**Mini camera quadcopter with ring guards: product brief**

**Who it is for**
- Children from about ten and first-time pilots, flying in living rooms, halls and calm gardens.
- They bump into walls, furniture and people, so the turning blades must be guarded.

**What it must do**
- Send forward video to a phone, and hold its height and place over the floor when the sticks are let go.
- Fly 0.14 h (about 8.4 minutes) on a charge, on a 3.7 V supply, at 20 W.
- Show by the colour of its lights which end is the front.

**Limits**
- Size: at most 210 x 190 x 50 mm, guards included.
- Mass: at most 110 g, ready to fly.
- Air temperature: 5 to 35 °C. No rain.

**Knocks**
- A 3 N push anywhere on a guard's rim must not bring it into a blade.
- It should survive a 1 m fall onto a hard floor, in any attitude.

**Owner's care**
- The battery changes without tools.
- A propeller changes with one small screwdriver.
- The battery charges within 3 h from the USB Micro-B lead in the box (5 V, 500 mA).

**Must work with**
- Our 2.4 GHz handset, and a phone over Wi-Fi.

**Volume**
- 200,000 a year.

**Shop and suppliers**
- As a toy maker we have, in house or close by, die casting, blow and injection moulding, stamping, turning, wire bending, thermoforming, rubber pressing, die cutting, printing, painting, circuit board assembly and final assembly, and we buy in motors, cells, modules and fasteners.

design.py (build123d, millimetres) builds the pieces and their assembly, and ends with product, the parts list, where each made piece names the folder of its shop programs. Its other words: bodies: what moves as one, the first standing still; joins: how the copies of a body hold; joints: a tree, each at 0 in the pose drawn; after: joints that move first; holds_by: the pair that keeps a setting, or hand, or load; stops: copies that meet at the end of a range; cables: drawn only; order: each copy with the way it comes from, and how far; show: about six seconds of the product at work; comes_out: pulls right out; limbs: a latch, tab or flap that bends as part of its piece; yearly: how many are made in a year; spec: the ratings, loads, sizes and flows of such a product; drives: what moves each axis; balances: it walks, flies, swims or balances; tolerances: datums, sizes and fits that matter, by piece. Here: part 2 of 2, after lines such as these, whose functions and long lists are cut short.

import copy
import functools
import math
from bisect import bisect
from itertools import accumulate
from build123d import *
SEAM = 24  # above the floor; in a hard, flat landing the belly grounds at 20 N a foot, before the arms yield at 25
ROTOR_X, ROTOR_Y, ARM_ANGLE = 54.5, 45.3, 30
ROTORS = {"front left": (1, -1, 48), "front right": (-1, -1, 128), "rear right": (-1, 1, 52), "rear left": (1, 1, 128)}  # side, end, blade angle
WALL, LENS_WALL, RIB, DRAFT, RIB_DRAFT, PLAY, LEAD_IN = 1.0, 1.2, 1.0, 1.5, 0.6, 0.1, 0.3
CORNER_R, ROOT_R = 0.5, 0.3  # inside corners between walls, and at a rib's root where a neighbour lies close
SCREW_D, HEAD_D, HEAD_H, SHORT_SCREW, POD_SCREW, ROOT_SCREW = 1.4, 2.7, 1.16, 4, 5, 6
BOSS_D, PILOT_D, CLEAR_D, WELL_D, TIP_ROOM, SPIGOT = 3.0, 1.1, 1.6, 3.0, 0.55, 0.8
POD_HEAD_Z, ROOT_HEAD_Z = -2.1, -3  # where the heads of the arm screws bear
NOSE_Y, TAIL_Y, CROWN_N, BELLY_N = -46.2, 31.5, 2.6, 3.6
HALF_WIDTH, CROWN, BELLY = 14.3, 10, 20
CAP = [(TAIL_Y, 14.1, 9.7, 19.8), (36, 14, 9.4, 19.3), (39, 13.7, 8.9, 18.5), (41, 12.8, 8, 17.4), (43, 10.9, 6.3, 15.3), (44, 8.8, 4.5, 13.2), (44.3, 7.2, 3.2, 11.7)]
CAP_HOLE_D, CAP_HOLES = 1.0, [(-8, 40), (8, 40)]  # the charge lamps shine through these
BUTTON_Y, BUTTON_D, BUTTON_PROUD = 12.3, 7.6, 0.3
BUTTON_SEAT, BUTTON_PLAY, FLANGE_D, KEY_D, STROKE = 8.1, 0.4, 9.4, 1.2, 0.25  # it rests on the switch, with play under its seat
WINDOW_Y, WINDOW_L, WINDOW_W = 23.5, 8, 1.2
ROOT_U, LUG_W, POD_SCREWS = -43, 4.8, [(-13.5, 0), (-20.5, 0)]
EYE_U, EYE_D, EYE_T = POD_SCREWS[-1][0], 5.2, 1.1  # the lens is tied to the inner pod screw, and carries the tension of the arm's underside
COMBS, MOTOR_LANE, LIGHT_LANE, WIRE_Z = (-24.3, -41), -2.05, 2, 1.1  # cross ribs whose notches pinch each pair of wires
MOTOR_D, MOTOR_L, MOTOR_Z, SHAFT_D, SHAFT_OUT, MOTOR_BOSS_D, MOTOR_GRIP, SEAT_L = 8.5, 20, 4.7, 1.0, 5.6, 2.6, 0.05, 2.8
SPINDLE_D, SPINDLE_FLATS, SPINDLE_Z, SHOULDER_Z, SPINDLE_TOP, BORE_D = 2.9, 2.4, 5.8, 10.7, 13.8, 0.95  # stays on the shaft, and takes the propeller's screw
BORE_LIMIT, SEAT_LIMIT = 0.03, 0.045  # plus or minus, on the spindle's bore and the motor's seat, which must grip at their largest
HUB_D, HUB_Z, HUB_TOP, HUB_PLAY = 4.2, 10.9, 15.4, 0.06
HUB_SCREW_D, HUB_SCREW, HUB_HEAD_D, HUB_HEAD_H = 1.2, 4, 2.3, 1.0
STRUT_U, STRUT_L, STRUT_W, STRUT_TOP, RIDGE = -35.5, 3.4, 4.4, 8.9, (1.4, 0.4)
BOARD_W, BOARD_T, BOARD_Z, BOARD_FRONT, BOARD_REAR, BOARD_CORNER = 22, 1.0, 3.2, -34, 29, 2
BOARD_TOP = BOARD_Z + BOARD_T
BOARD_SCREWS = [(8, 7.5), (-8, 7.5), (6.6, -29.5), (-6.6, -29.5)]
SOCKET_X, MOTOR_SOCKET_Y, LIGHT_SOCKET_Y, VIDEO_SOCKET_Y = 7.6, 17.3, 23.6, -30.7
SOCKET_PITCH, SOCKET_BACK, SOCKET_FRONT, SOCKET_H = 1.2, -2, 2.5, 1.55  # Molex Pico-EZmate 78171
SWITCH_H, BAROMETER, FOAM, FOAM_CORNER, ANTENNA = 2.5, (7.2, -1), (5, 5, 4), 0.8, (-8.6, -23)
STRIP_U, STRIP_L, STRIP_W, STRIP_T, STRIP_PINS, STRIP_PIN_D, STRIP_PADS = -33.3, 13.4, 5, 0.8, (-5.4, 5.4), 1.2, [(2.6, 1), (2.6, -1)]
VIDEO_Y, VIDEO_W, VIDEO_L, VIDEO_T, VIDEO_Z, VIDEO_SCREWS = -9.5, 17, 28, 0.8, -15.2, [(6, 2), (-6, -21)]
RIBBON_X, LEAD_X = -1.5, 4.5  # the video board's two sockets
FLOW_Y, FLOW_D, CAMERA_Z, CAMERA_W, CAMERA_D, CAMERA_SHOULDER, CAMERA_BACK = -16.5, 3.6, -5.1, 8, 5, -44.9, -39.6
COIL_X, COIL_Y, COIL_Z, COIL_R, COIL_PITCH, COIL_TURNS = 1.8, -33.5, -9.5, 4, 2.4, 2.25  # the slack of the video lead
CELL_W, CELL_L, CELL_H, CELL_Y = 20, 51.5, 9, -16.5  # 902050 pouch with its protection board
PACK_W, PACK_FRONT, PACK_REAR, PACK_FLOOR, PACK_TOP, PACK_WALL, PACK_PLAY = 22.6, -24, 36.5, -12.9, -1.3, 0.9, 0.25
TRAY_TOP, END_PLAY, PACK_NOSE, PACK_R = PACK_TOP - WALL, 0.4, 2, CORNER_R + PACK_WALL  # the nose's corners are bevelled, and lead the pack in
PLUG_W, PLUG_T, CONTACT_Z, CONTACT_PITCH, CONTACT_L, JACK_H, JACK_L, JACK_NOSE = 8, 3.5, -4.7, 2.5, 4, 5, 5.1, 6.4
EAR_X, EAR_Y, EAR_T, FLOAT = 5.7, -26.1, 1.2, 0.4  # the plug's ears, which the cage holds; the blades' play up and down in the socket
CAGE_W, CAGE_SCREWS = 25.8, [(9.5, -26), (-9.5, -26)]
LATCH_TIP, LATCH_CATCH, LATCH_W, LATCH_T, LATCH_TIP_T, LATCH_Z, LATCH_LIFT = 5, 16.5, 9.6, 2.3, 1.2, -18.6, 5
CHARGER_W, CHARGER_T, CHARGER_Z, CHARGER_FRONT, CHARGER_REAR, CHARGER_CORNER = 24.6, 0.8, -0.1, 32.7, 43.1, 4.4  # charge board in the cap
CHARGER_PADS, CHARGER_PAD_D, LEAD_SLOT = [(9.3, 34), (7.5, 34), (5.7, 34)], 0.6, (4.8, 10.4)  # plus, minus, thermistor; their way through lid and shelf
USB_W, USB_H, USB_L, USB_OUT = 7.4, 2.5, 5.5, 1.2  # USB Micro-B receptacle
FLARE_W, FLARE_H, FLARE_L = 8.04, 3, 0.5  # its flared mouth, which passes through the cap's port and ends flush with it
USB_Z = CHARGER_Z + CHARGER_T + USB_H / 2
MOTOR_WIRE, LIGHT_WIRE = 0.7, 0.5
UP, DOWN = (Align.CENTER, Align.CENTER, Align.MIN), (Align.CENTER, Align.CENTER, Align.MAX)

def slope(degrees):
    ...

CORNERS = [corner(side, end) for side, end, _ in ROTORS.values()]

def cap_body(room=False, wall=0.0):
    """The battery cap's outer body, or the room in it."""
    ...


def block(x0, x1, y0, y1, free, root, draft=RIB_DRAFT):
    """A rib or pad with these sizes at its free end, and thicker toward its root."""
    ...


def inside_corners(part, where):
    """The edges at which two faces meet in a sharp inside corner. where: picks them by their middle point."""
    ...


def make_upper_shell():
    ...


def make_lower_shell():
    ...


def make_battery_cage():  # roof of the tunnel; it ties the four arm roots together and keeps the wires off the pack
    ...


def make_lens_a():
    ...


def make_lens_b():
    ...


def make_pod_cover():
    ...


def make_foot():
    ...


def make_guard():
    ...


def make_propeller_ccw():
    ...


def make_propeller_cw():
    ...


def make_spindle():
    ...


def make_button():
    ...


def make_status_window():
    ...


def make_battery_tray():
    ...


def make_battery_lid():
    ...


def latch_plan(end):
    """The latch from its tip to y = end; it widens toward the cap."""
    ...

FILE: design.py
def make_battery_cap():
    rear = CAP[-1][0]
    with BuildPart() as inside:  # shelves that take the pack's end, and the ribs between them
        with BuildSketch(Plane.YZ):
            lean = (rear - PACK_REAR) * slope(0.6)
            for z, way in ((PACK_TOP + 0.05, 1), (PACK_FLOOR - 0.05, -1)):
                Polygon((CHARGER_FRONT, z + way * 0.05), (rear, z - way * lean), (rear, z + way * (RIB + 0.15)), (CHARGER_FRONT, z + way * (RIB + 0.03)), align=None)
        extrude(amount=HALF_WIDTH, both=True)
        add(block(*LEAD_SLOT, TAIL_Y, CHARGER_PADS[0][1] + 1, PACK_TOP - 1, CHARGER_Z + 1, 0), mode=Mode.SUBTRACT)
        for side in (1, -1):  # lips that keep the charge board on the upper shelf
            with BuildSketch(Plane.YZ.offset(side * (CHARGER_W / 2 - 1))):
                z = CHARGER_Z + CHARGER_T + PLAY
                Polygon((CHARGER_FRONT, z + lean), (rear, z - lean), (rear, z + RIB + 3 * lean), (CHARGER_FRONT, z + RIB + lean), align=None)
            extrude(amount=HALF_WIDTH, dir=(side, 0, 0))
        with BuildSketch(Plane.XY.offset(PACK_FLOOR - 0.5)):
            with GridLocations(10, 0, 2, 1):
                Polygon((-RIB / 2, PACK_REAR), (RIB / 2, PACK_REAR), (RIB / 2 + lean, rear), (-RIB / 2 - lean, rear), align=None)
        extrude(amount=PACK_TOP - PACK_FLOOR + 1)
        add(cap_body(True, -WALL / 2), mode=Mode.INTERSECT)
    with BuildPart() as latch:
        with BuildSketch(Plane.YZ) as profile:
            Polygon((LATCH_TIP, LATCH_Z), (LATCH_TIP + 2.2, -BELLY + 0.15), (LATCH_CATCH, -BELLY + 0.15), (LATCH_CATCH, LATCH_Z), (TAIL_Y, LATCH_Z), (TAIL_Y, LATCH_Z - 0.6),
                    (35, LATCH_Z - 0.3), (39, LATCH_Z + 0.7), (41.4, LATCH_Z + LATCH_T), (LATCH_TIP, LATCH_Z + LATCH_TIP_T), align=None)
            fillet(profile.vertices().sort_by_distance((TAIL_Y, LATCH_Z, 0))[0], ROOT_R)
        extrude(amount=LATCH_W, both=True)
        with BuildSketch(Plane.XY.offset(-BELLY - 1)):
            Polygon(*latch_plan(rear), align=None)
        extrude(amount=5, mode=Mode.INTERSECT)
    with BuildPart() as cap:
        add(cap_body())
        add(cap_body(True), mode=Mode.SUBTRACT)
        add(inside.part)
        add(latch.part)
        behind, shelf = CHARGER_FRONT + PLAY, PACK_TOP + RIB / 2
        fillet(inside_corners(cap.part, lambda p: p.Y > behind and p.Z < PACK_FLOOR - RIB or p.Y > PACK_REAR + PLAY and p.Z < shelf), CORNER_R)  # all but the pack's seat
        fillet(inside_corners(cap.part, lambda p: p.Y > PACK_REAR and p.Z > shelf), ROOT_R)  # round the charge board
        with Locations(*[(x, y, CROWN / 2) for x, y in CAP_HOLES]):
            Cylinder(CAP_HOLE_D / 2, CROWN, align=UP, mode=Mode.SUBTRACT)
        with BuildSketch(Plane.XZ.offset(-rear)):  # the charge port
            with Locations((0, USB_Z)):
                RectangleRounded(FLARE_W + 6 * PLAY, FLARE_H + 4 * PLAY, 0.6)
        extrude(amount=2 * WALL, mode=Mode.SUBTRACT)
    return cap.part


def charger_plan(inset=0.0):
    x, rear, bevel = CHARGER_W / 2 - inset, CHARGER_REAR - inset, CHARGER_CORNER
    right = [(x, CHARGER_FRONT + inset), (x, rear - bevel), (x - bevel, rear)]
    return right + [(-a, b) for a, b in right[::-1]]


def make_charge_board():
    with BuildPart() as board:
        with BuildSketch():
            Polygon(*charger_plan(), align=None)
            with Locations(*CHARGER_PADS):
                Circle(CHARGER_PAD_D / 2, mode=Mode.SUBTRACT)
        extrude(amount=CHARGER_T)
    return board.part


def make_flight_board():
    with BuildPart() as board:
        with BuildSketch() as plan:
            with Locations((0, (BOARD_FRONT + BOARD_REAR) / 2)):
                Rectangle(BOARD_W, BOARD_REAR - BOARD_FRONT)
            chamfer(plan.vertices(), BOARD_CORNER)
            with Locations(*BOARD_SCREWS):
                Circle(CLEAR_D / 2, mode=Mode.SUBTRACT)
            with Locations((0, PACK_FRONT - PLUG_T / 2)), GridLocations(CONTACT_PITCH, 0, 2, 1):
                Circle(0.6, mode=Mode.SUBTRACT)
        extrude(amount=BOARD_T)
    return board.part


def make_light_strip():
    with BuildPart() as strip:
        with BuildSketch():
            Rectangle(STRIP_L, STRIP_W)
            with Locations(*[(s, 0) for s in STRIP_PINS]):
                Circle(STRIP_PIN_D / 2 + 0.05, mode=Mode.SUBTRACT)
        extrude(amount=STRIP_T)
    return strip.part


def make_barometer_pad():  # open-cell foam, stuck to the shell by its top face; its bare underside is pressed on the board, and the barometer dents it
    with BuildPart() as pad:
        with BuildSketch():
            RectangleRounded(*FOAM[:2], FOAM_CORNER)
        extrude(amount=FOAM[2])
    return pad.part


# Bought parts

def make_screw(length, d=SCREW_D, head=HEAD_D, high=HEAD_H):
    with BuildPart() as screw:
        with BuildSketch(Plane.XZ):
            Polygon((0, -length), (0.1 * d, -length), (d / 2, -length + 0.8 * d), (d / 2, 0), (head / 2, 0), (head / 2, 0.58 * high), (head / 2 - 0.4, high), (0, high), align=None)
        revolve(axis=Axis.Z)
        with BuildSketch(Plane.XY.offset(high)):
            Rectangle(d, d / 4)
            Rectangle(d / 4, d)
        extrude(amount=-0.6, mode=Mode.SUBTRACT)
    return screw.part


def winding(gap=0.0):
    """The ironless cup that turns between the motor's magnet and its can."""
    outer, inner, top, bottom = MOTOR_D / 2 - 0.55 + gap, MOTOR_D / 2 - 0.9 - gap, -2 + gap, 2.5 - MOTOR_L - gap
    with BuildPart() as cup:
        with BuildSketch(Plane.XZ):
            Polygon((0, bottom), (outer, bottom), (outer, top), (inner, top), (inner, bottom + 1 + 2 * gap), (0, bottom + 1 + 2 * gap), align=None)
        revolve(axis=Axis.Z)
    return cup.part


def make_motor_can():
    with BuildPart() as can:
        Cylinder(MOTOR_D / 2, MOTOR_L, align=DOWN)
        chamfer(can.edges().filter_by(GeomType.CIRCLE), LEAD_IN)
        Cylinder(MOTOR_BOSS_D / 2, 0.6, align=UP)
        with Locations((0, 0, 1 - MOTOR_L)):
            Cylinder(SHAFT_D / 2 + 0.02, MOTOR_L, align=UP, mode=Mode.SUBTRACT)
        add(winding(0.15), mode=Mode.SUBTRACT)
    return can.part


def make_motor_rotor():
    with BuildPart() as rotor:
        with Locations((0, 0, SHAFT_OUT)):
            Cylinder(SHAFT_D / 2, SHAFT_OUT + MOTOR_L - 1.05, align=DOWN)
        chamfer(rotor.edges().filter_by(GeomType.CIRCLE), 0.1)
        add(winding())
    return rotor.part


def make_switch_body():  # C&K PTS810
    with BuildPart() as body:
        Box(4.2, 3.2, 1.8, align=UP)
        with Locations((0, 0, 1.2 - STROKE)):
            Cylinder(1.1, SWITCH_H, align=UP, mode=Mode.SUBTRACT)
    return body.part


def make_switch_plunger():
    with BuildPart() as plunger:
        with Locations((0, 0, SWITCH_H)):
            Cylinder(1.06, SWITCH_H - 1.2, align=DOWN)
    return plunger.part


def make_plug(poles, grip=0.02):  # its wires leave toward +x
    with BuildPart() as plug:
        add(block(SOCKET_BACK + 0.6, SOCKET_FRONT - 0.5, -poles * SOCKET_PITCH / 2 - 0.4 - grip, poles * SOCKET_PITCH / 2 + 0.4 + grip, -SOCKET_H, -0.3, 0))
        add(block(0, SOCKET_FRONT, -poles * SOCKET_PITCH / 2, poles * SOCKET_PITCH / 2, -SOCKET_H, -0.3, 0))
    return plug.part


def make_socket(poles):
    with BuildPart() as socket:
        add(block(SOCKET_BACK, SOCKET_FRONT, -poles * SOCKET_PITCH / 2 - 0.9, poles * SOCKET_PITCH / 2 + 0.9, -SOCKET_H + 0.1, 0, 0))
        add(make_plug(poles, 0), mode=Mode.SUBTRACT)
    return socket.part


def contacts(play=0.0, rise=0.0):
    with BuildSketch(Plane.XZ.offset(-PACK_FRONT)) as sketch:
        with Locations((0, CONTACT_Z)), GridLocations(CONTACT_PITCH, 0, 2, 1):
            Rectangle(0.6 + play, 2.6 + 2 * rise)
    return sketch.sketch


def make_battery_plug():
    with BuildPart() as plug:
        add(block(-PLUG_W / 2, PLUG_W / 2, PACK_FRONT - PLUG_T, PACK_FRONT - END_PLAY, CONTACT_Z - JACK_H / 2, BOARD_Z, 0))
        extrude(contacts().moved(Pos(0, -END_PLAY)), amount=CONTACT_L, dir=(0, 1, 0))
        chamfer(plug.edges().group_by(Axis.Y)[-1], 0.25)
        with BuildPart() as ears:
            add(block(-EAR_X, EAR_X, EAR_Y - EAR_T / 2, EAR_Y + EAR_T / 2, CONTACT_Z - JACK_H / 2, 0, 0))
            chamfer(ears.edges().group_by(Axis.Z)[0], LEAD_IN)
        with Locations((0, PACK_FRONT - PLUG_T / 2, BOARD_Z)), GridLocations(CONTACT_PITCH, 0, 2, 1):
            Cylinder(0.5, BOARD_T + 0.8, align=UP)
    return plug.part


def make_battery_socket():
    with BuildPart() as jack:
        add(block(-PLUG_W / 2, PLUG_W / 2, PACK_FRONT + PACK_WALL + 0.15, PACK_FRONT + JACK_L, TRAY_TOP - JACK_H, TRAY_TOP, 0))
        add(block(-JACK_NOSE / 2, JACK_NOSE / 2, PACK_FRONT, PACK_FRONT + JACK_L, TRAY_TOP - JACK_H, TRAY_TOP, 0))
        extrude(contacts(0.04, FLOAT), amount=CONTACT_L + 0.3, dir=(0, 1, 0), mode=Mode.SUBTRACT)
        chamfer([edge for mouth in jack.faces().sort_by(Axis.Y)[0].inner_wires() for edge in mouth.edges()], 0.4)
    return jack.part


def make_charge_socket():  # USB Micro-B; its mouth lies at y = 0
    with BuildPart() as socket:
        with BuildSketch(Plane.XZ):
            RectangleRounded(USB_W, USB_H, 0.5)
        extrude(amount=USB_L)
        for depth, width, height in ((0, FLARE_W, FLARE_H), (FLARE_L, USB_W, USB_H)):
            with BuildSketch(Plane.XZ.offset(depth)):
                RectangleRounded(width, height, 0.5)
        loft(ruled=True)
        with BuildSketch(Plane.XZ):
            Polygon((3.45, 0.93), (-3.45, 0.93), (-3.45, -0.17), (-2.7, -0.93), (2.7, -0.93), (3.45, -0.17), align=None)
            with Locations((0, 0.35)):
                Rectangle(5, 0.6, mode=Mode.SUBTRACT)
        extrude(amount=FLARE_L + 3.5, mode=Mode.SUBTRACT)
    return socket.part


def make_cell():
    with BuildPart() as cell:
        Box(CELL_W, CELL_L, CELL_H, align=(Align.CENTER, Align.MIN, Align.MIN))
        fillet(cell.edges().filter_by(Axis.Y), 1.5)
    return cell.part


def make_video_board():
    with BuildPart() as board:
        with BuildSketch():
            with Locations((0, VIDEO_Y)):
                RectangleRounded(VIDEO_W, VIDEO_L, 1)
            with Locations(*VIDEO_SCREWS):
                Circle(CLEAR_D / 2, mode=Mode.SUBTRACT)
        extrude(amount=VIDEO_T)
        with Locations((0, VIDEO_Y + 3.5)):  # shield over the radio and the encoder
            Box(12, 11, 1.8, align=DOWN)
        with Locations((0, VIDEO_Y - VIDEO_L / 2 + 1.5, VIDEO_T)):  # sockets for the ribbon and the lead
            with Locations((RIBBON_X, 0)):
                Box(4.5, 3, 1, align=UP)
            with Locations((LEAD_X, 0)):
                Box(5.5, 3, 1.1, align=UP)
    return board.part


def make_flow_camera():
    with BuildPart() as camera:
        Box(6, 6, 2.4, align=DOWN)
        Cylinder(FLOW_D / 2, BELLY + VIDEO_Z - 0.3, align=DOWN)
        with Locations((0, 0, -BELLY - VIDEO_Z + 0.3)):
            Cone(FLOW_D / 2 - 0.4, 0.6, 0.4, align=UP, mode=Mode.SUBTRACT)
    return camera.part


def make_nose_camera():
    with BuildPart() as camera:
        with BuildSketch(Plane.XZ.offset(-CAMERA_BACK)):
            Rectangle(CAMERA_W, CAMERA_W)
        extrude(amount=3)
        with BuildSketch():
            r, front = CAMERA_D / 2, NOSE_Y + 0.1
            Polygon((0, front + 0.4), (0.9, front + 0.5), (r - 0.5, front), (r - 0.2, front), (r, front + 0.2), (r, CAMERA_SHOULDER), (r + 0.7, CAMERA_SHOULDER),
                    (r + 0.7, CAMERA_BACK), (0, CAMERA_BACK), align=None)
        revolve(axis=Axis.Y)
    return camera.part


# Places
LEVEL, OVER = Pos(0, 0, SEAM), Rot(180, 0, 0)
ARMS = [LEVEL * place for place in CORNERS]
HUBS = [Location((side * ROTOR_X, end * ROTOR_Y, SEAM), (0, 0, angle)) for side, end, angle in ROTORS.values()]
MOTOR_SOCKETS, LIGHT_SOCKETS = ([Location((side * SOCKET_X, end * y, SEAM + BOARD_Z), (0, 0, 90 - 90 * side)) for side, end, _ in ROTORS.values()] for y in (MOTOR_SOCKET_Y, LIGHT_SOCKET_Y))
VIDEO_SOCKET = Location((0, VIDEO_SOCKET_Y, SEAM + BOARD_Z), (0, 0, -90))

if __name__ == "__main__":
    lens_a, lens_b, cw, ccw, guard, strip = make_lens_a(), make_lens_b(), make_propeller_cw(), make_propeller_ccw(), make_guard(), make_light_strip()
    cover, foot, spindle, can, rotor = make_pod_cover(), make_foot(), make_spindle(), make_motor_can(), make_motor_rotor()
    hub_screw = make_screw(HUB_SCREW, HUB_SCREW_D, HUB_HEAD_D, HUB_HEAD_H)
    short, pod_screw, root_screw = (make_screw(length) for length in (SHORT_SCREW, POD_SCREW, ROOT_SCREW))
    sockets, plugs = ({poles: make(poles) for poles in (2, 3, 4)} for make in (make_socket, make_plug))
    assembly = Compound(children=[
        LEVEL * make_upper_shell(),  # Upper shell-1
        LEVEL * make_lower_shell(),  # Lower shell-1
        LEVEL * make_battery_cage(),  # Battery cage-1
        *[arm * cover for arm in ARMS],  # Pod cover
        *[arm * Pos(0, 0, -SEAM) * foot for arm in ARMS],  # Foot
        ARMS[0] * lens_b,  # Front left lens-1
        ARMS[1] * lens_a,  # Front right lens-1
        ARMS[2] * lens_b,  # Rear right lens-1
        ARMS[3] * lens_a,  # Rear left lens-1
        *[arm * Pos(STRIP_U, 0) * OVER * strip for arm in ARMS[:2]],  # Front light strip
        *[arm * Pos(STRIP_U, 0) * OVER * strip for arm in ARMS[2:]],  # Rear light strip
        *[Rot(0, 0, turn) * Pos(ROTOR_X, 0, SEAM) * guard for turn in (0, 180)],  # Guard
        *[arm * Pos(0, 0, MOTOR_Z) * can for arm in ARMS[::2]],  # Motor CW can
        *[arm * Pos(0, 0, MOTOR_Z) * can for arm in ARMS[1::2]],  # Motor CCW can
        *[hub * Pos(0, 0, MOTOR_Z) * rotor for hub in HUBS[::2]],  # Motor CW rotor
        *[hub * Pos(0, 0, MOTOR_Z) * rotor for hub in HUBS[1::2]],  # Motor CCW rotor
        *[hub * cw for hub in HUBS[::2]],  # Propeller CW
        *[hub * ccw for hub in HUBS[1::2]],  # Propeller CCW
        *[hub * spindle for hub in HUBS],  # Spindle
        *[hub * Pos(0, 0, HUB_TOP) * hub_screw for hub in HUBS],  # Propeller screw
        Pos(0, BUTTON_Y, SEAM) * make_button(),  # Button-1
        Pos(0, WINDOW_Y, SEAM) * make_status_window(),  # Status window-1
        Pos(0, 0, SEAM + BOARD_Z) * make_flight_board(),  # Flight board-1
        Pos(0, BUTTON_Y, SEAM + BOARD_TOP) * make_switch_body(),  # Power switch-1
        Pos(0, BUTTON_Y, SEAM + BOARD_TOP) * make_switch_plunger(),  # Switch plunger-1
        Pos(*BAROMETER, SEAM + BOARD_TOP) * make_barometer_pad(),  # Barometer pad-1
        *[place * sockets[2] for place in MOTOR_SOCKETS],  # Motor socket
        *[place * plugs[2] for place in MOTOR_SOCKETS],  # Motor plug
        *[place * sockets[3] for place in LIGHT_SOCKETS],  # Light socket
        *[place * plugs[3] for place in LIGHT_SOCKETS],  # Light plug
        VIDEO_SOCKET * sockets[4],  # Video socket-1
        VIDEO_SOCKET * plugs[4],  # Video plug-1
        LEVEL * make_battery_plug(),  # Battery plug-1
        Pos(0, 0, SEAM + VIDEO_Z) * make_video_board(),  # Video board-1
        Pos(0, FLOW_Y, SEAM + VIDEO_Z) * make_flow_camera(),  # Flow camera-1
        Pos(0, 0, SEAM + CAMERA_Z) * make_nose_camera(),  # Nose camera-1
        LEVEL * make_battery_tray(),  # Battery tray-1
        LEVEL * make_battery_lid(),  # Battery lid-1
        LEVEL * make_battery_cap(),  # Battery cap-1
        LEVEL * make_battery_socket(),  # Battery socket-1
        Pos(0, 0, SEAM + CHARGER_Z) * make_charge_board(),  # Charge board-1
        Pos(0, CHARGER_REAR + USB_OUT, SEAM + USB_Z) * make_charge_socket(),  # Charge socket-1
        Pos(0, CELL_Y, SEAM + PACK_FLOOR + PACK_WALL) * make_cell(),  # Cell-1
        *[Pos(x, y, SEAM + BOARD_Z) * OVER * short for x, y in BOARD_SCREWS],  # Board screw
        *[Pos(x, y, SEAM + VIDEO_Z + VIDEO_T) * short for x, y in VIDEO_SCREWS],  # Video screw
        *[Pos(x, y, SEAM) * short for x, y in CAGE_SCREWS],  # Cage screw
        *[arm * Pos(ROOT_U, 0, ROOT_HEAD_Z) * OVER * root_screw for arm in ARMS],  # Root screw
        *[arm * Pos(u, v, POD_HEAD_Z) * OVER * pod_screw for arm in ARMS for u, v in POD_SCREWS],  # Pod screw
    ])


def wire(d, finish, points, body="airframe"):
    """A cable through (place, direction) pairs whose heights count from the seam."""
    return {"d": d, "finish": finish, "through": [[body, [round(v, 2) for v in Vector(p) + Vector(0, 0, SEAM)], [round(v, 3) for v in Vector(way).normalized()]] for p, way in points]}


def arm_wire(d, finish, side, end, points, plug_y):
    """A wire along an arm to its plug under the board. Points are (u, v, z), with v counted away from the craft's waist."""
    turned = [(Vector(p).rotate(Axis.Z, ARM_ANGLE) + Vector(ROTOR_X, ROTOR_Y), Vector(way).rotate(Axis.Z, ARM_ANGLE)) for p, way in points]
    turned.append((Vector(SOCKET_X + SOCKET_FRONT, plug_y, PLUG_Z), Vector(-1, 0, 0)))
    return wire(d, finish, [[(side * q.X, end * q.Y, q.Z) for q in pair] for pair in turned])


def motor_wire(side, end, pole):
    u, v, bottom, inboard = (-4.75, -4.55)[pole], (-0.4, -1.15)[pole], MOTOR_Z - MOTOR_L, (-1, 0, 0)
    lane, colour = MOTOR_LANE + (0.5 - pole) * MOTOR_WIRE, (("blue", "red") if side != end else ("white", "black"))[pole]  # plus, red or white, goes to pin 1
    way = [(POD_SCREWS[0][0] + 1, -0.25), (EYE_U, -0.25), (COMBS[0], 0), (STRIP_U, 0.2), (COMBS[1] + 0.3, 0), (ROOT_U - 0.3, -0.25)]  # round the bosses, through the combs
    return arm_wire(MOTOR_WIRE, f"{colour} plastic", side, end,
                    [((u + 4.8, v, bottom), (0, 0, -1)), ((u + 2.4, v, bottom - 2.4), inboard), ((u, v, bottom), (0, 0, 1)), ((u, v, -3.2), (0, 0, 1)),
                     ((u - 2.6, v - 0.3, -0.4), (-1, -0.2, 0.3)), *[((at, lane + aside, WIRE_Z), inboard) for at, aside in way]],
                    MOTOR_SOCKET_Y + (0.5 - pole) * SOCKET_PITCH)


def light_wire(side, end, pole):
    (s, v), lane, inboard = STRIP_PADS[1 - pole], LIGHT_LANE + (pole - 0.5) * LIGHT_WIRE, (-1, 0, 0)
    return arm_wire(LIGHT_WIRE, ("red plastic", "black plastic")[pole == (side == end)], side, end,
                    [((STRIP_U + s, v, LIGHT_WIRE / 2), inboard), *[((at, lane + aside, WIRE_Z), inboard) for at, aside in ((STRUT_U - 1.5, -0.1), (COMBS[1], 0), (ROOT_U - 0.5, 0.1))]],
                    LIGHT_SOCKET_Y + (2 * pole - 1) * SOCKET_PITCH)


def video_wire(pole):
    """A core of the video lead, 83 long. It is heat-set in a coil, which pulls out to let the belly lie beside the shell for plugging in, and draws itself back into the nose."""
    x, core, fore = (pole - 1.5) * SOCKET_PITCH, (pole - 1.5) * LIGHT_WIRE * 1.1, (0, -1, 0)
    coil = [((COIL_X + core + COIL_PITCH * k / 4, COIL_Y - COIL_R * math.cos(a), COIL_Z - COIL_R * math.sin(a)), (COIL_PITCH / (2 * math.pi * COIL_R), math.sin(a), -math.cos(a)))
            for k in range(round(4 * COIL_TURNS) + 1) for a in [k * math.pi / 2]]
    return wire(LIGHT_WIRE, f"{('black', 'white', 'yellow', 'red')[pole]} plastic",
                [((x, VIDEO_SOCKET_Y - SOCKET_FRONT, PLUG_Z), fore), ((x, COIL_Y - COIL_R + 0.3, -1.4), (0, 0, -1)), *coil, ((x + LEAD_X, VIDEO_EDGE, VIDEO_Z + 1.35), AFT)])


def charge_wire(pole):
    """Plus, minus or thermistor, from the cell's protection board along its rounded edge to the charge board."""
    (x, z), (pad_x, pad_y), level = ((9.95, -3.15), (9.35, -2.85), (8.75, -2.7))[pole], CHARGER_PADS[pole], TRAY_TOP - 0.35
    return wire(LIGHT_WIRE, f"{('red', 'black', 'white')[pole]} plastic",
                [((x, CELL_Y, z), AFT), ((x, pad_y - 14, z), AFT), ((pad_x - 0.3, pad_y - 2, level - 0.15), AFT), ((pad_x, pad_y, CHARGER_Z - 0.6), (0, 0, 1)),
                 ((pad_x, pad_y, CHARGER_Z + CHARGER_T / 2), (0, 0, 1))], "pack")


def copies(name, count=4):
    return [f"{name}-{k + 1}" for k in range(count)]


def moulded(folder, material, finish):
    return {"folder": folder, "material": material, "finish": finish}


def bought(name, finish, material, grams):
    return {"bought": name, "finish": finish, "material": material, "grams": grams}


RED, BLACK, CHARCOAL, IVORY = "#c81e22 paint", "#2a2a2c plastic", "#303034 plastic", "#e8e2d0 plastic"
PLUG_Z, VIDEO_EDGE, AFT = BOARD_Z - 0.9, VIDEO_Y - VIDEO_L / 2, (0, 1, 0)
DRIVES = [(name, hand, number, [side * ROTOR_X, end * ROTOR_Y, SEAM + SPINDLE_Z]) for (name, (side, end, _)), hand, number in zip(ROTORS.items(), ("CW", "CCW") * 2, (1, 1, 2, 2))]
MOTOR = {hand: f"coreless motor 8520 3.7 V 2 A {hand}" for hand in ("CW", "CCW")}
LENSES = [f"{name.capitalize()} lens-1" for name in ROTORS]
SWITCH = "tactile switch PTS810 16 V 50 mA"
FROM_ABOVE, FROM_BELOW = {"from": [0, 0, 1], "travel": 45}, {"from": [0, 0, -1], "travel": 45}

product = {
    "name": "Mini quadcopter with ring guards",
    "yearly": 200000,
    "pieces": {
        "Upper shell": moulded("upper_shell", "ABS (heat-resistant)", RED),
        "Lower shell": moulded("lower_shell", "ABS", CHARCOAL),
        "Battery cage": moulded("battery_cage", "ABS", CHARCOAL),
        "Pod cover": moulded("pod_cover", "ABS (heat-resistant)", CHARCOAL),
        "Foot": moulded("foot", "silicone", "grey rubber"),
        "Front left lens": moulded("lens_b", "PC", "#d77be8 plastic"),
        "Front right lens": moulded("lens_a", "PC", "#d77be8 plastic"),
        "Rear right lens": moulded("lens_b", "PC", "#e4f268 plastic"),
        "Rear left lens": moulded("lens_a", "PC", "#e4f268 plastic"),
        "Guard": moulded("guard", "PP", BLACK),
        "Propeller CW": moulded("propeller_cw", "PP", BLACK),
        "Propeller CCW": moulded("propeller_ccw", "PP", BLACK),
        "Button": moulded("button", "ABS", RED),
        "Status window": moulded("status_window", "PC", "white plastic"),
        "Battery tray": moulded("battery_tray", "ABS", CHARCOAL),
        "Battery lid": moulded("battery_lid", "ABS", CHARCOAL),
        "Battery cap": moulded("battery_cap", "ABS", RED),
        "Spindle": moulded("spindle", "acetal (POM)", BLACK),
        "Barometer pad": {"folder": "barometer_pad", "material": "foam", "finish": "black foam"},
        "Flight board": {"folder": "flight_board", "material": "FR4", "finish": "green"},
        "Charge board": {"folder": "charge_board", "material": "FR4", "finish": "green"},
        "Front light strip": {"folder": "front_light_strip", "material": "FR4", "finish": "white"},
        "Rear light strip": {"folder": "rear_light_strip", "material": "FR4", "finish": "white"},
        **{f"Motor {hand} can": bought(name, "nickel", "steel", 4.3) for hand, name in MOTOR.items()},
        **{f"Motor {hand} rotor": bought(name, "steel", "steel", 0.7) for hand, name in MOTOR.items()},
        "Power switch": bought(SWITCH, "steel", "PA6", 0.05),
        "Switch plunger": bought(SWITCH, "black plastic", "PA6", 0.01),
        **{f"{use} socket": bought(f"Molex Pico-EZmate header 78171, {poles} poles, 2.5 A", IVORY, "PA6", 0.02 * poles) for use, poles in (("Motor", 2), ("Light", 3), ("Video", 4))},
        **{f"{use} plug": bought(f"Molex Pico-EZmate plug 78172, {poles} poles, 2.5 A", "black plastic", "PA6", 0.015 * poles) for use, poles in (("Motor", 2), ("Light", 3), ("Video", 4))},
        "Battery plug": bought("battery blade connector, plug with mounting ears, 2 poles at 2.5 mm, 10 A", "black plastic", "PA6", 0.6),
        "Battery socket": bought("battery blade connector, socket, 2 poles at 2.5 mm, 10 A", "black plastic", "PA6", 0.4),
        "Charge socket": bought("USB Micro-B receptacle, Amphenol 10118194, 1.8 A", "steel", "steel", 0.2),
        "Cell": bought("lithium polymer cell 902050 3.7 V 900 mAh 25C with protection board and thermistor", "aluminium", "aluminium", 20),
        "Video board": bought("Wi-Fi video module 3.7 V 0.9 W with antenna", "black plastic", "FR4", 2.4),
        "Flow camera": bought("optical-flow camera module", "black plastic", "PC", 0.3),
        "Nose camera": bought("camera module 1080p 120 degrees with ribbon", "black plastic", "PC", 0.8),
        **{f"{use} screw": {"bought": f"TAPPING {SCREW_D}x{SHORT_SCREW}"} for use in ("Board", "Video", "Cage")},
        "Root screw": {"bought": f"TAPPING {SCREW_D}x{ROOT_SCREW}"},
        "Pod screw": {"bought": f"TAPPING {SCREW_D}x{POD_SCREW}"},
        "Propeller screw": {"bought": f"TAPPING {HUB_SCREW_D}x{HUB_SCREW}"},
    },

    "bodies": {
        "airframe": ["Upper shell-1"],
        **{f"{name} rotor": [f"Motor {hand} rotor-{n}", f"Spindle-{k + 1}", f"Propeller {hand}-{n}", f"Propeller screw-{k + 1}"] for k, (name, hand, n, _) in enumerate(DRIVES)},
        "button": ["Button-1", "Switch plunger-1"],  # the button only rests on the plunger, which stays down when it lifts through its play
        "pack": ["Battery tray-1", "Battery lid-1", "Battery cap-1", "Battery socket-1", "Cell-1", "Charge board-1", "Charge socket-1"],
    },
    "joins": [
        *[[f"Motor {hand} can-{n}", "Upper shell-1", "press"] for _, hand, n, _ in DRIVES],
        *[[f"Pod cover-{k + 1}", f"Motor {hand} can-{n}", "press"] for k, (_, hand, n, _) in enumerate(DRIVES)],
        *[[f"Spindle-{k + 1}", f"Motor {hand} rotor-{n}", "press"] for k, (_, hand, n, _) in enumerate(DRIVES)],
        *[[foot, cover, "snap"] for foot, cover in zip(copies("Foot"), copies("Pod cover"))],
        *[[guard, "Upper shell-1", "snap"] for guard in copies("Guard", 2)],
        *[[part, "Flight board-1", "solder"] for part in ("Power switch-1", "Battery plug-1", "Video socket-1", *copies("Motor socket"), *copies("Light socket"))],
        # The plugs click into their sockets and can be drawn again
        *[[plug, plug.replace("plug", "socket"), "press"] for plug in ("Video plug-1", *copies("Motor plug"), *copies("Light plug"))],
        ["Nose camera-1", "Lower shell-1", "glue"],  # a dab of silicone on each cheek of the cradle
        ["Barometer pad-1", "Upper shell-1", "glue"],  # by its adhesive backing, which faces away from the sensor
        ["Charge socket-1", "Charge board-1", "solder"],
        ["Flow camera-1", "Video board-1", "solder"],
        ["Cell-1", "Battery tray-1", "glue"],  # double-sided tape, with 0.7 above the cell for swelling
        ["Battery lid-1", "Battery tray-1", "weld"],
        ["Battery cap-1", "Battery tray-1", "glue"],
        ["Battery cap-1", "Battery lid-1", "glue"],
    ],
    "tolerances": {
        "Spindle": {"features": [{"at": [BORE_D / 2, 0, MOTOR_Z + SHAFT_OUT - 1], "size": [-BORE_LIMIT, BORE_LIMIT]}]},
        "Upper shell": {"features": [{"at": [side * (ROTOR_X + (MOTOR_D - MOTOR_GRIP) / 2), end * ROTOR_Y, MOTOR_Z - SEAT_L / 2], "size": [-SEAT_LIMIT, SEAT_LIMIT]}
                                     for side, end, _ in ROTORS.values()]},
    },
    "joints": [
        *[{"name": name, "type": "hinge", "on": "airframe", "moves": f"{name} rotor", "at": at, "axis": [0, 0, -1 if hand == "CW" else 1]} for name, hand, _, at in DRIVES],
        {"name": "power button", "type": "slide", "on": "airframe", "moves": "button", "at": [0, BUTTON_Y, SEAM + CROWN], "axis": [0, 0, -1], "range": [-BUTTON_PLAY, STROKE]},
        {"name": "battery", "type": "slide", "on": "airframe", "moves": "pack", "at": [0, TAIL_Y, SEAM + CONTACT_Z], "axis": AFT, "range": [0, 60], "comes_out": True,
         "after": {"latch": LATCH_LIFT}, "holds_by": ["Battery cap-1", "Lower shell-1"]},
    ],
    "limbs": [{"name": "latch", "of": "Battery cap-1", "box": [[-LATCH_W, LATCH_TIP - 1, -BELLY - 1], [LATCH_W, TAIL_Y - 0.5, LATCH_Z + LATCH_T + 1]], "at": [0, TAIL_Y - 0.5, SEAM + LATCH_Z + 0.8],
               "axis": [-1, 0, 0], "range": [0, LATCH_LIFT]}],
    "stops": [
        {"joint": "power button", "at": -BUTTON_PLAY, "between": ["Button-1", "Upper shell-1"]},
        {"joint": "power button", "at": STROKE, "between": ["Switch plunger-1", "Power switch-1"]},
        {"joint": "battery", "at": 0, "between": ["Battery cap-1", "Lower shell-1"]},
    ],
    # Direct drive. The craft hovers at about 15,700 rpm on 1.25 to 1.3 mN m and 1.3 A a motor, whose 1.35 W of heat warms the can by about 50 K.
    # Full power lifts 36 to 38 g a rotor at 3.7 V, 1.5 times its weight in all, and 1.3 times at 3.3 V, where the controller lands it.
    "drives": [{"joint": name, "by": [f"Motor {hand} can-{n}", f"Motor {hand} rotor-{n}"], "rated": 0.0013, "peak": 0.002, "speed": 120000, "brake": False} for name, hand, n, _ in DRIVES],
    "balances": True,
    # Rails. VBAT: the cell, 3.7 V, 8.5 A at full power and 9.7 A with all motors at their limit, through its protection board and the 10 A blade connector to planes of the flight board.
    #        3V0: regulator U5 from VBAT, 3.0 V, 61 mA of 200, for controller, radio, inertial sensor, barometer and current amplifiers.
    #        VBUS: 5 V from the pack's USB socket to its charger, which gives the cell 0.45 A and watches its thermistor, by three 0.5 wires.
    # Motors (2 A each): low-side MOSFETs Q1 to Q4 (5 A) with flyback diodes, sockets J2 to J5 (plus on pin 1 of each), two 0.7 wires in each arm. No brakes or encoders.
    #        A blocked motor (0.8 ohm) would draw 5.2 A from a full cell. The controller reads each motor's current on its shunt (R20 to R23) through an amplifier (U6 to U9), ramps and
    #        limits the duty to keep it under 2.3 A, and cuts all four when one stays at that limit for 0.2 s.
    # Light strips (38 mA each in front and 34 mA behind; about 25 mA at 3.3 V): MOSFETs Q5 (front) and Q6 (rear, and the status LED), sockets J6 to J9, two 0.5 wires in each arm.
    # Video board (0.25 A from VBAT, and a serial line): socket J10, four 0.5 wires: pin 1 VBAT red, 2 wake (3V0) yellow, 3 serial white, 4 ground black.
    #        A ribbon leads to the nose camera; the flow camera is soldered to the board.
    # Power button SW1 (under 0.1 mA): starts U5, which the controller then keeps on. At a second press the controller drops 3V0, and the pull-downs cut
    # all four motors. Drawing the pack isolates everything.
    "cables": [
        *[motor_wire(side, end, pole) for side, end, _ in ROTORS.values() for pole in (0, 1)],
        *[light_wire(side, end, pole) for side, end, _ in ROTORS.values() for pole in (0, 1)],
        *[wire(1.4, finish, [((x, CELL_Y, CONTACT_Z), (0, -1, 0)), ((x, PACK_FRONT + JACK_L, CONTACT_Z), (0, -1, 0))], "pack")
          for x, finish in ((CONTACT_PITCH / 2, "red plastic"), (-CONTACT_PITCH / 2, "black plastic"))],
        *[charge_wire(pole) for pole in range(3)],
        *[video_wire(pole) for pole in range(4)],
        wire(0.3, "#c07818 plastic", [((RIBBON_X, CAMERA_BACK, CAMERA_Z - 2.5), AFT), ((RIBBON_X, -28, VIDEO_Z + 1.3), AFT), ((RIBBON_X, VIDEO_EDGE, VIDEO_Z + 1.3), AFT)]),
        wire(0.6, "white plastic", [((*ANTENNA, BOARD_TOP + 0.3), (0.7, -1, 0.1)), ((-6.9, -25, BOARD_TOP + 0.9), (1, -1, 0.2)), ((-3.6, -29, BOARD_TOP + 2), (0.3, -1, 0.1)),
                                    ((-3, -36, 5.6), (0.2, -1, -0.2)), ((1, -39.8, 4), (1, 0, -0.2)), ((8, -35.6, 2.6), (0.5, 1, -0.1))]),  # quarter-wave antenna
    ],
    "order": [
        {"put": ["Upper shell-1"]},
        {"put": ["Button-1", "Status window-1", "Barometer pad-1"], **FROM_BELOW},
        {"group": "flight board", "steps": [
            {"put": ["Flight board-1"]},
            {"put": ["Power switch-1", "Switch plunger-1"], **FROM_ABOVE},
            {"put": [*copies("Motor socket"), *copies("Light socket"), "Video socket-1", "Battery plug-1"], **FROM_BELOW}]},
        {"put": ["@flight board"], **FROM_BELOW},
        {"put": copies("Board screw"), **FROM_BELOW},
        *[step for k, (name, hand, n, _) in enumerate(DRIVES) for step in (
            {"group": f"{name} motor", "steps": [{"put": [f"Motor {hand} can-{n}", f"Motor {hand} rotor-{n}"]}, {"put": [f"Spindle-{k + 1}"], **FROM_ABOVE}]},
            {"put": [f"@{name} motor"], **FROM_BELOW})],
        {"put": [*copies("Front light strip", 2), *copies("Rear light strip", 2)], **FROM_BELOW},
        {"put": [*copies("Motor plug"), *copies("Light plug")], **FROM_BELOW},  # each is on the leads of its motor or strip, which are pressed into the combs
        {"group": "belly", "steps": [
            {"put": ["Lower shell-1"]},
            {"group": "video", "steps": [{"put": ["Video board-1"]}, {"put": ["Flow camera-1"], **FROM_BELOW}]},
            {"put": ["@video"], **FROM_ABOVE},
            {"put": copies("Video screw", 2), **FROM_ABOVE},
            {"put": ["Nose camera-1"], "path": [[0, 1.5, 0], [0, 0, 30]]},
            {"put": ["Battery cage-1"], **FROM_ABOVE},
            {"put": copies("Cage screw", 2), **FROM_ABOVE}]},
        {"put": ["Video plug-1"], **FROM_BELOW},  # its lead comes from the video board through the cage, with the belly lying beside
        {"put": ["@belly"], **FROM_BELOW},
        {"put": LENSES, **FROM_BELOW},
        {"put": copies("Root screw"), **FROM_BELOW},
        {"put": copies("Pod cover"), **FROM_BELOW},
        {"put": copies("Pod screw", 8), **FROM_BELOW},
        {"put": copies("Foot"), **FROM_BELOW},
        {"put": copies("Guard", 2), **FROM_ABOVE},
        {"put": [*copies("Propeller CW", 2), *copies("Propeller CCW", 2)], **FROM_ABOVE},
        {"put": copies("Propeller screw"), **FROM_ABOVE},
        {"group": "pack", "steps": [
            {"put": ["Battery tray-1"]},
            {"put": ["Cell-1", "Battery socket-1"], **FROM_ABOVE},
            {"put": ["Battery lid-1"], **FROM_ABOVE},
            {"group": "cap", "steps": [
                {"put": ["Battery cap-1"]},
                {"group": "charger", "steps": [{"put": ["Charge board-1"]}, {"put": ["Charge socket-1"], **FROM_ABOVE}]},
                {"put": ["@charger"], "from": [0, -1, 0], "travel": 45}]},  # soldered to the cell's three thin leads first
            {"put": ["@cap"], "from": AFT, "travel": 45}]},
        {"put": ["@pack"], "from": AFT, "travel": 80},
    ],
    "show": [
        {"move": {"power button": STROKE}, "seconds": 0.4},
        {"move": {"power button": 0}, "light": True, "seconds": 0.4},
        {"move": {name: 360 for name in ROTORS}, "seconds": 1.4},
        {"move": {name: 3240 for name in ROTORS}, "seconds": 4, "steady": True},
    ],
    "spec": {"size": [190, 171.6, SEAM + HUB_TOP + HUB_HEAD_H], "grams": 90, "volts": 3.7, "watts": 20, "run_hours": 0.14},
}
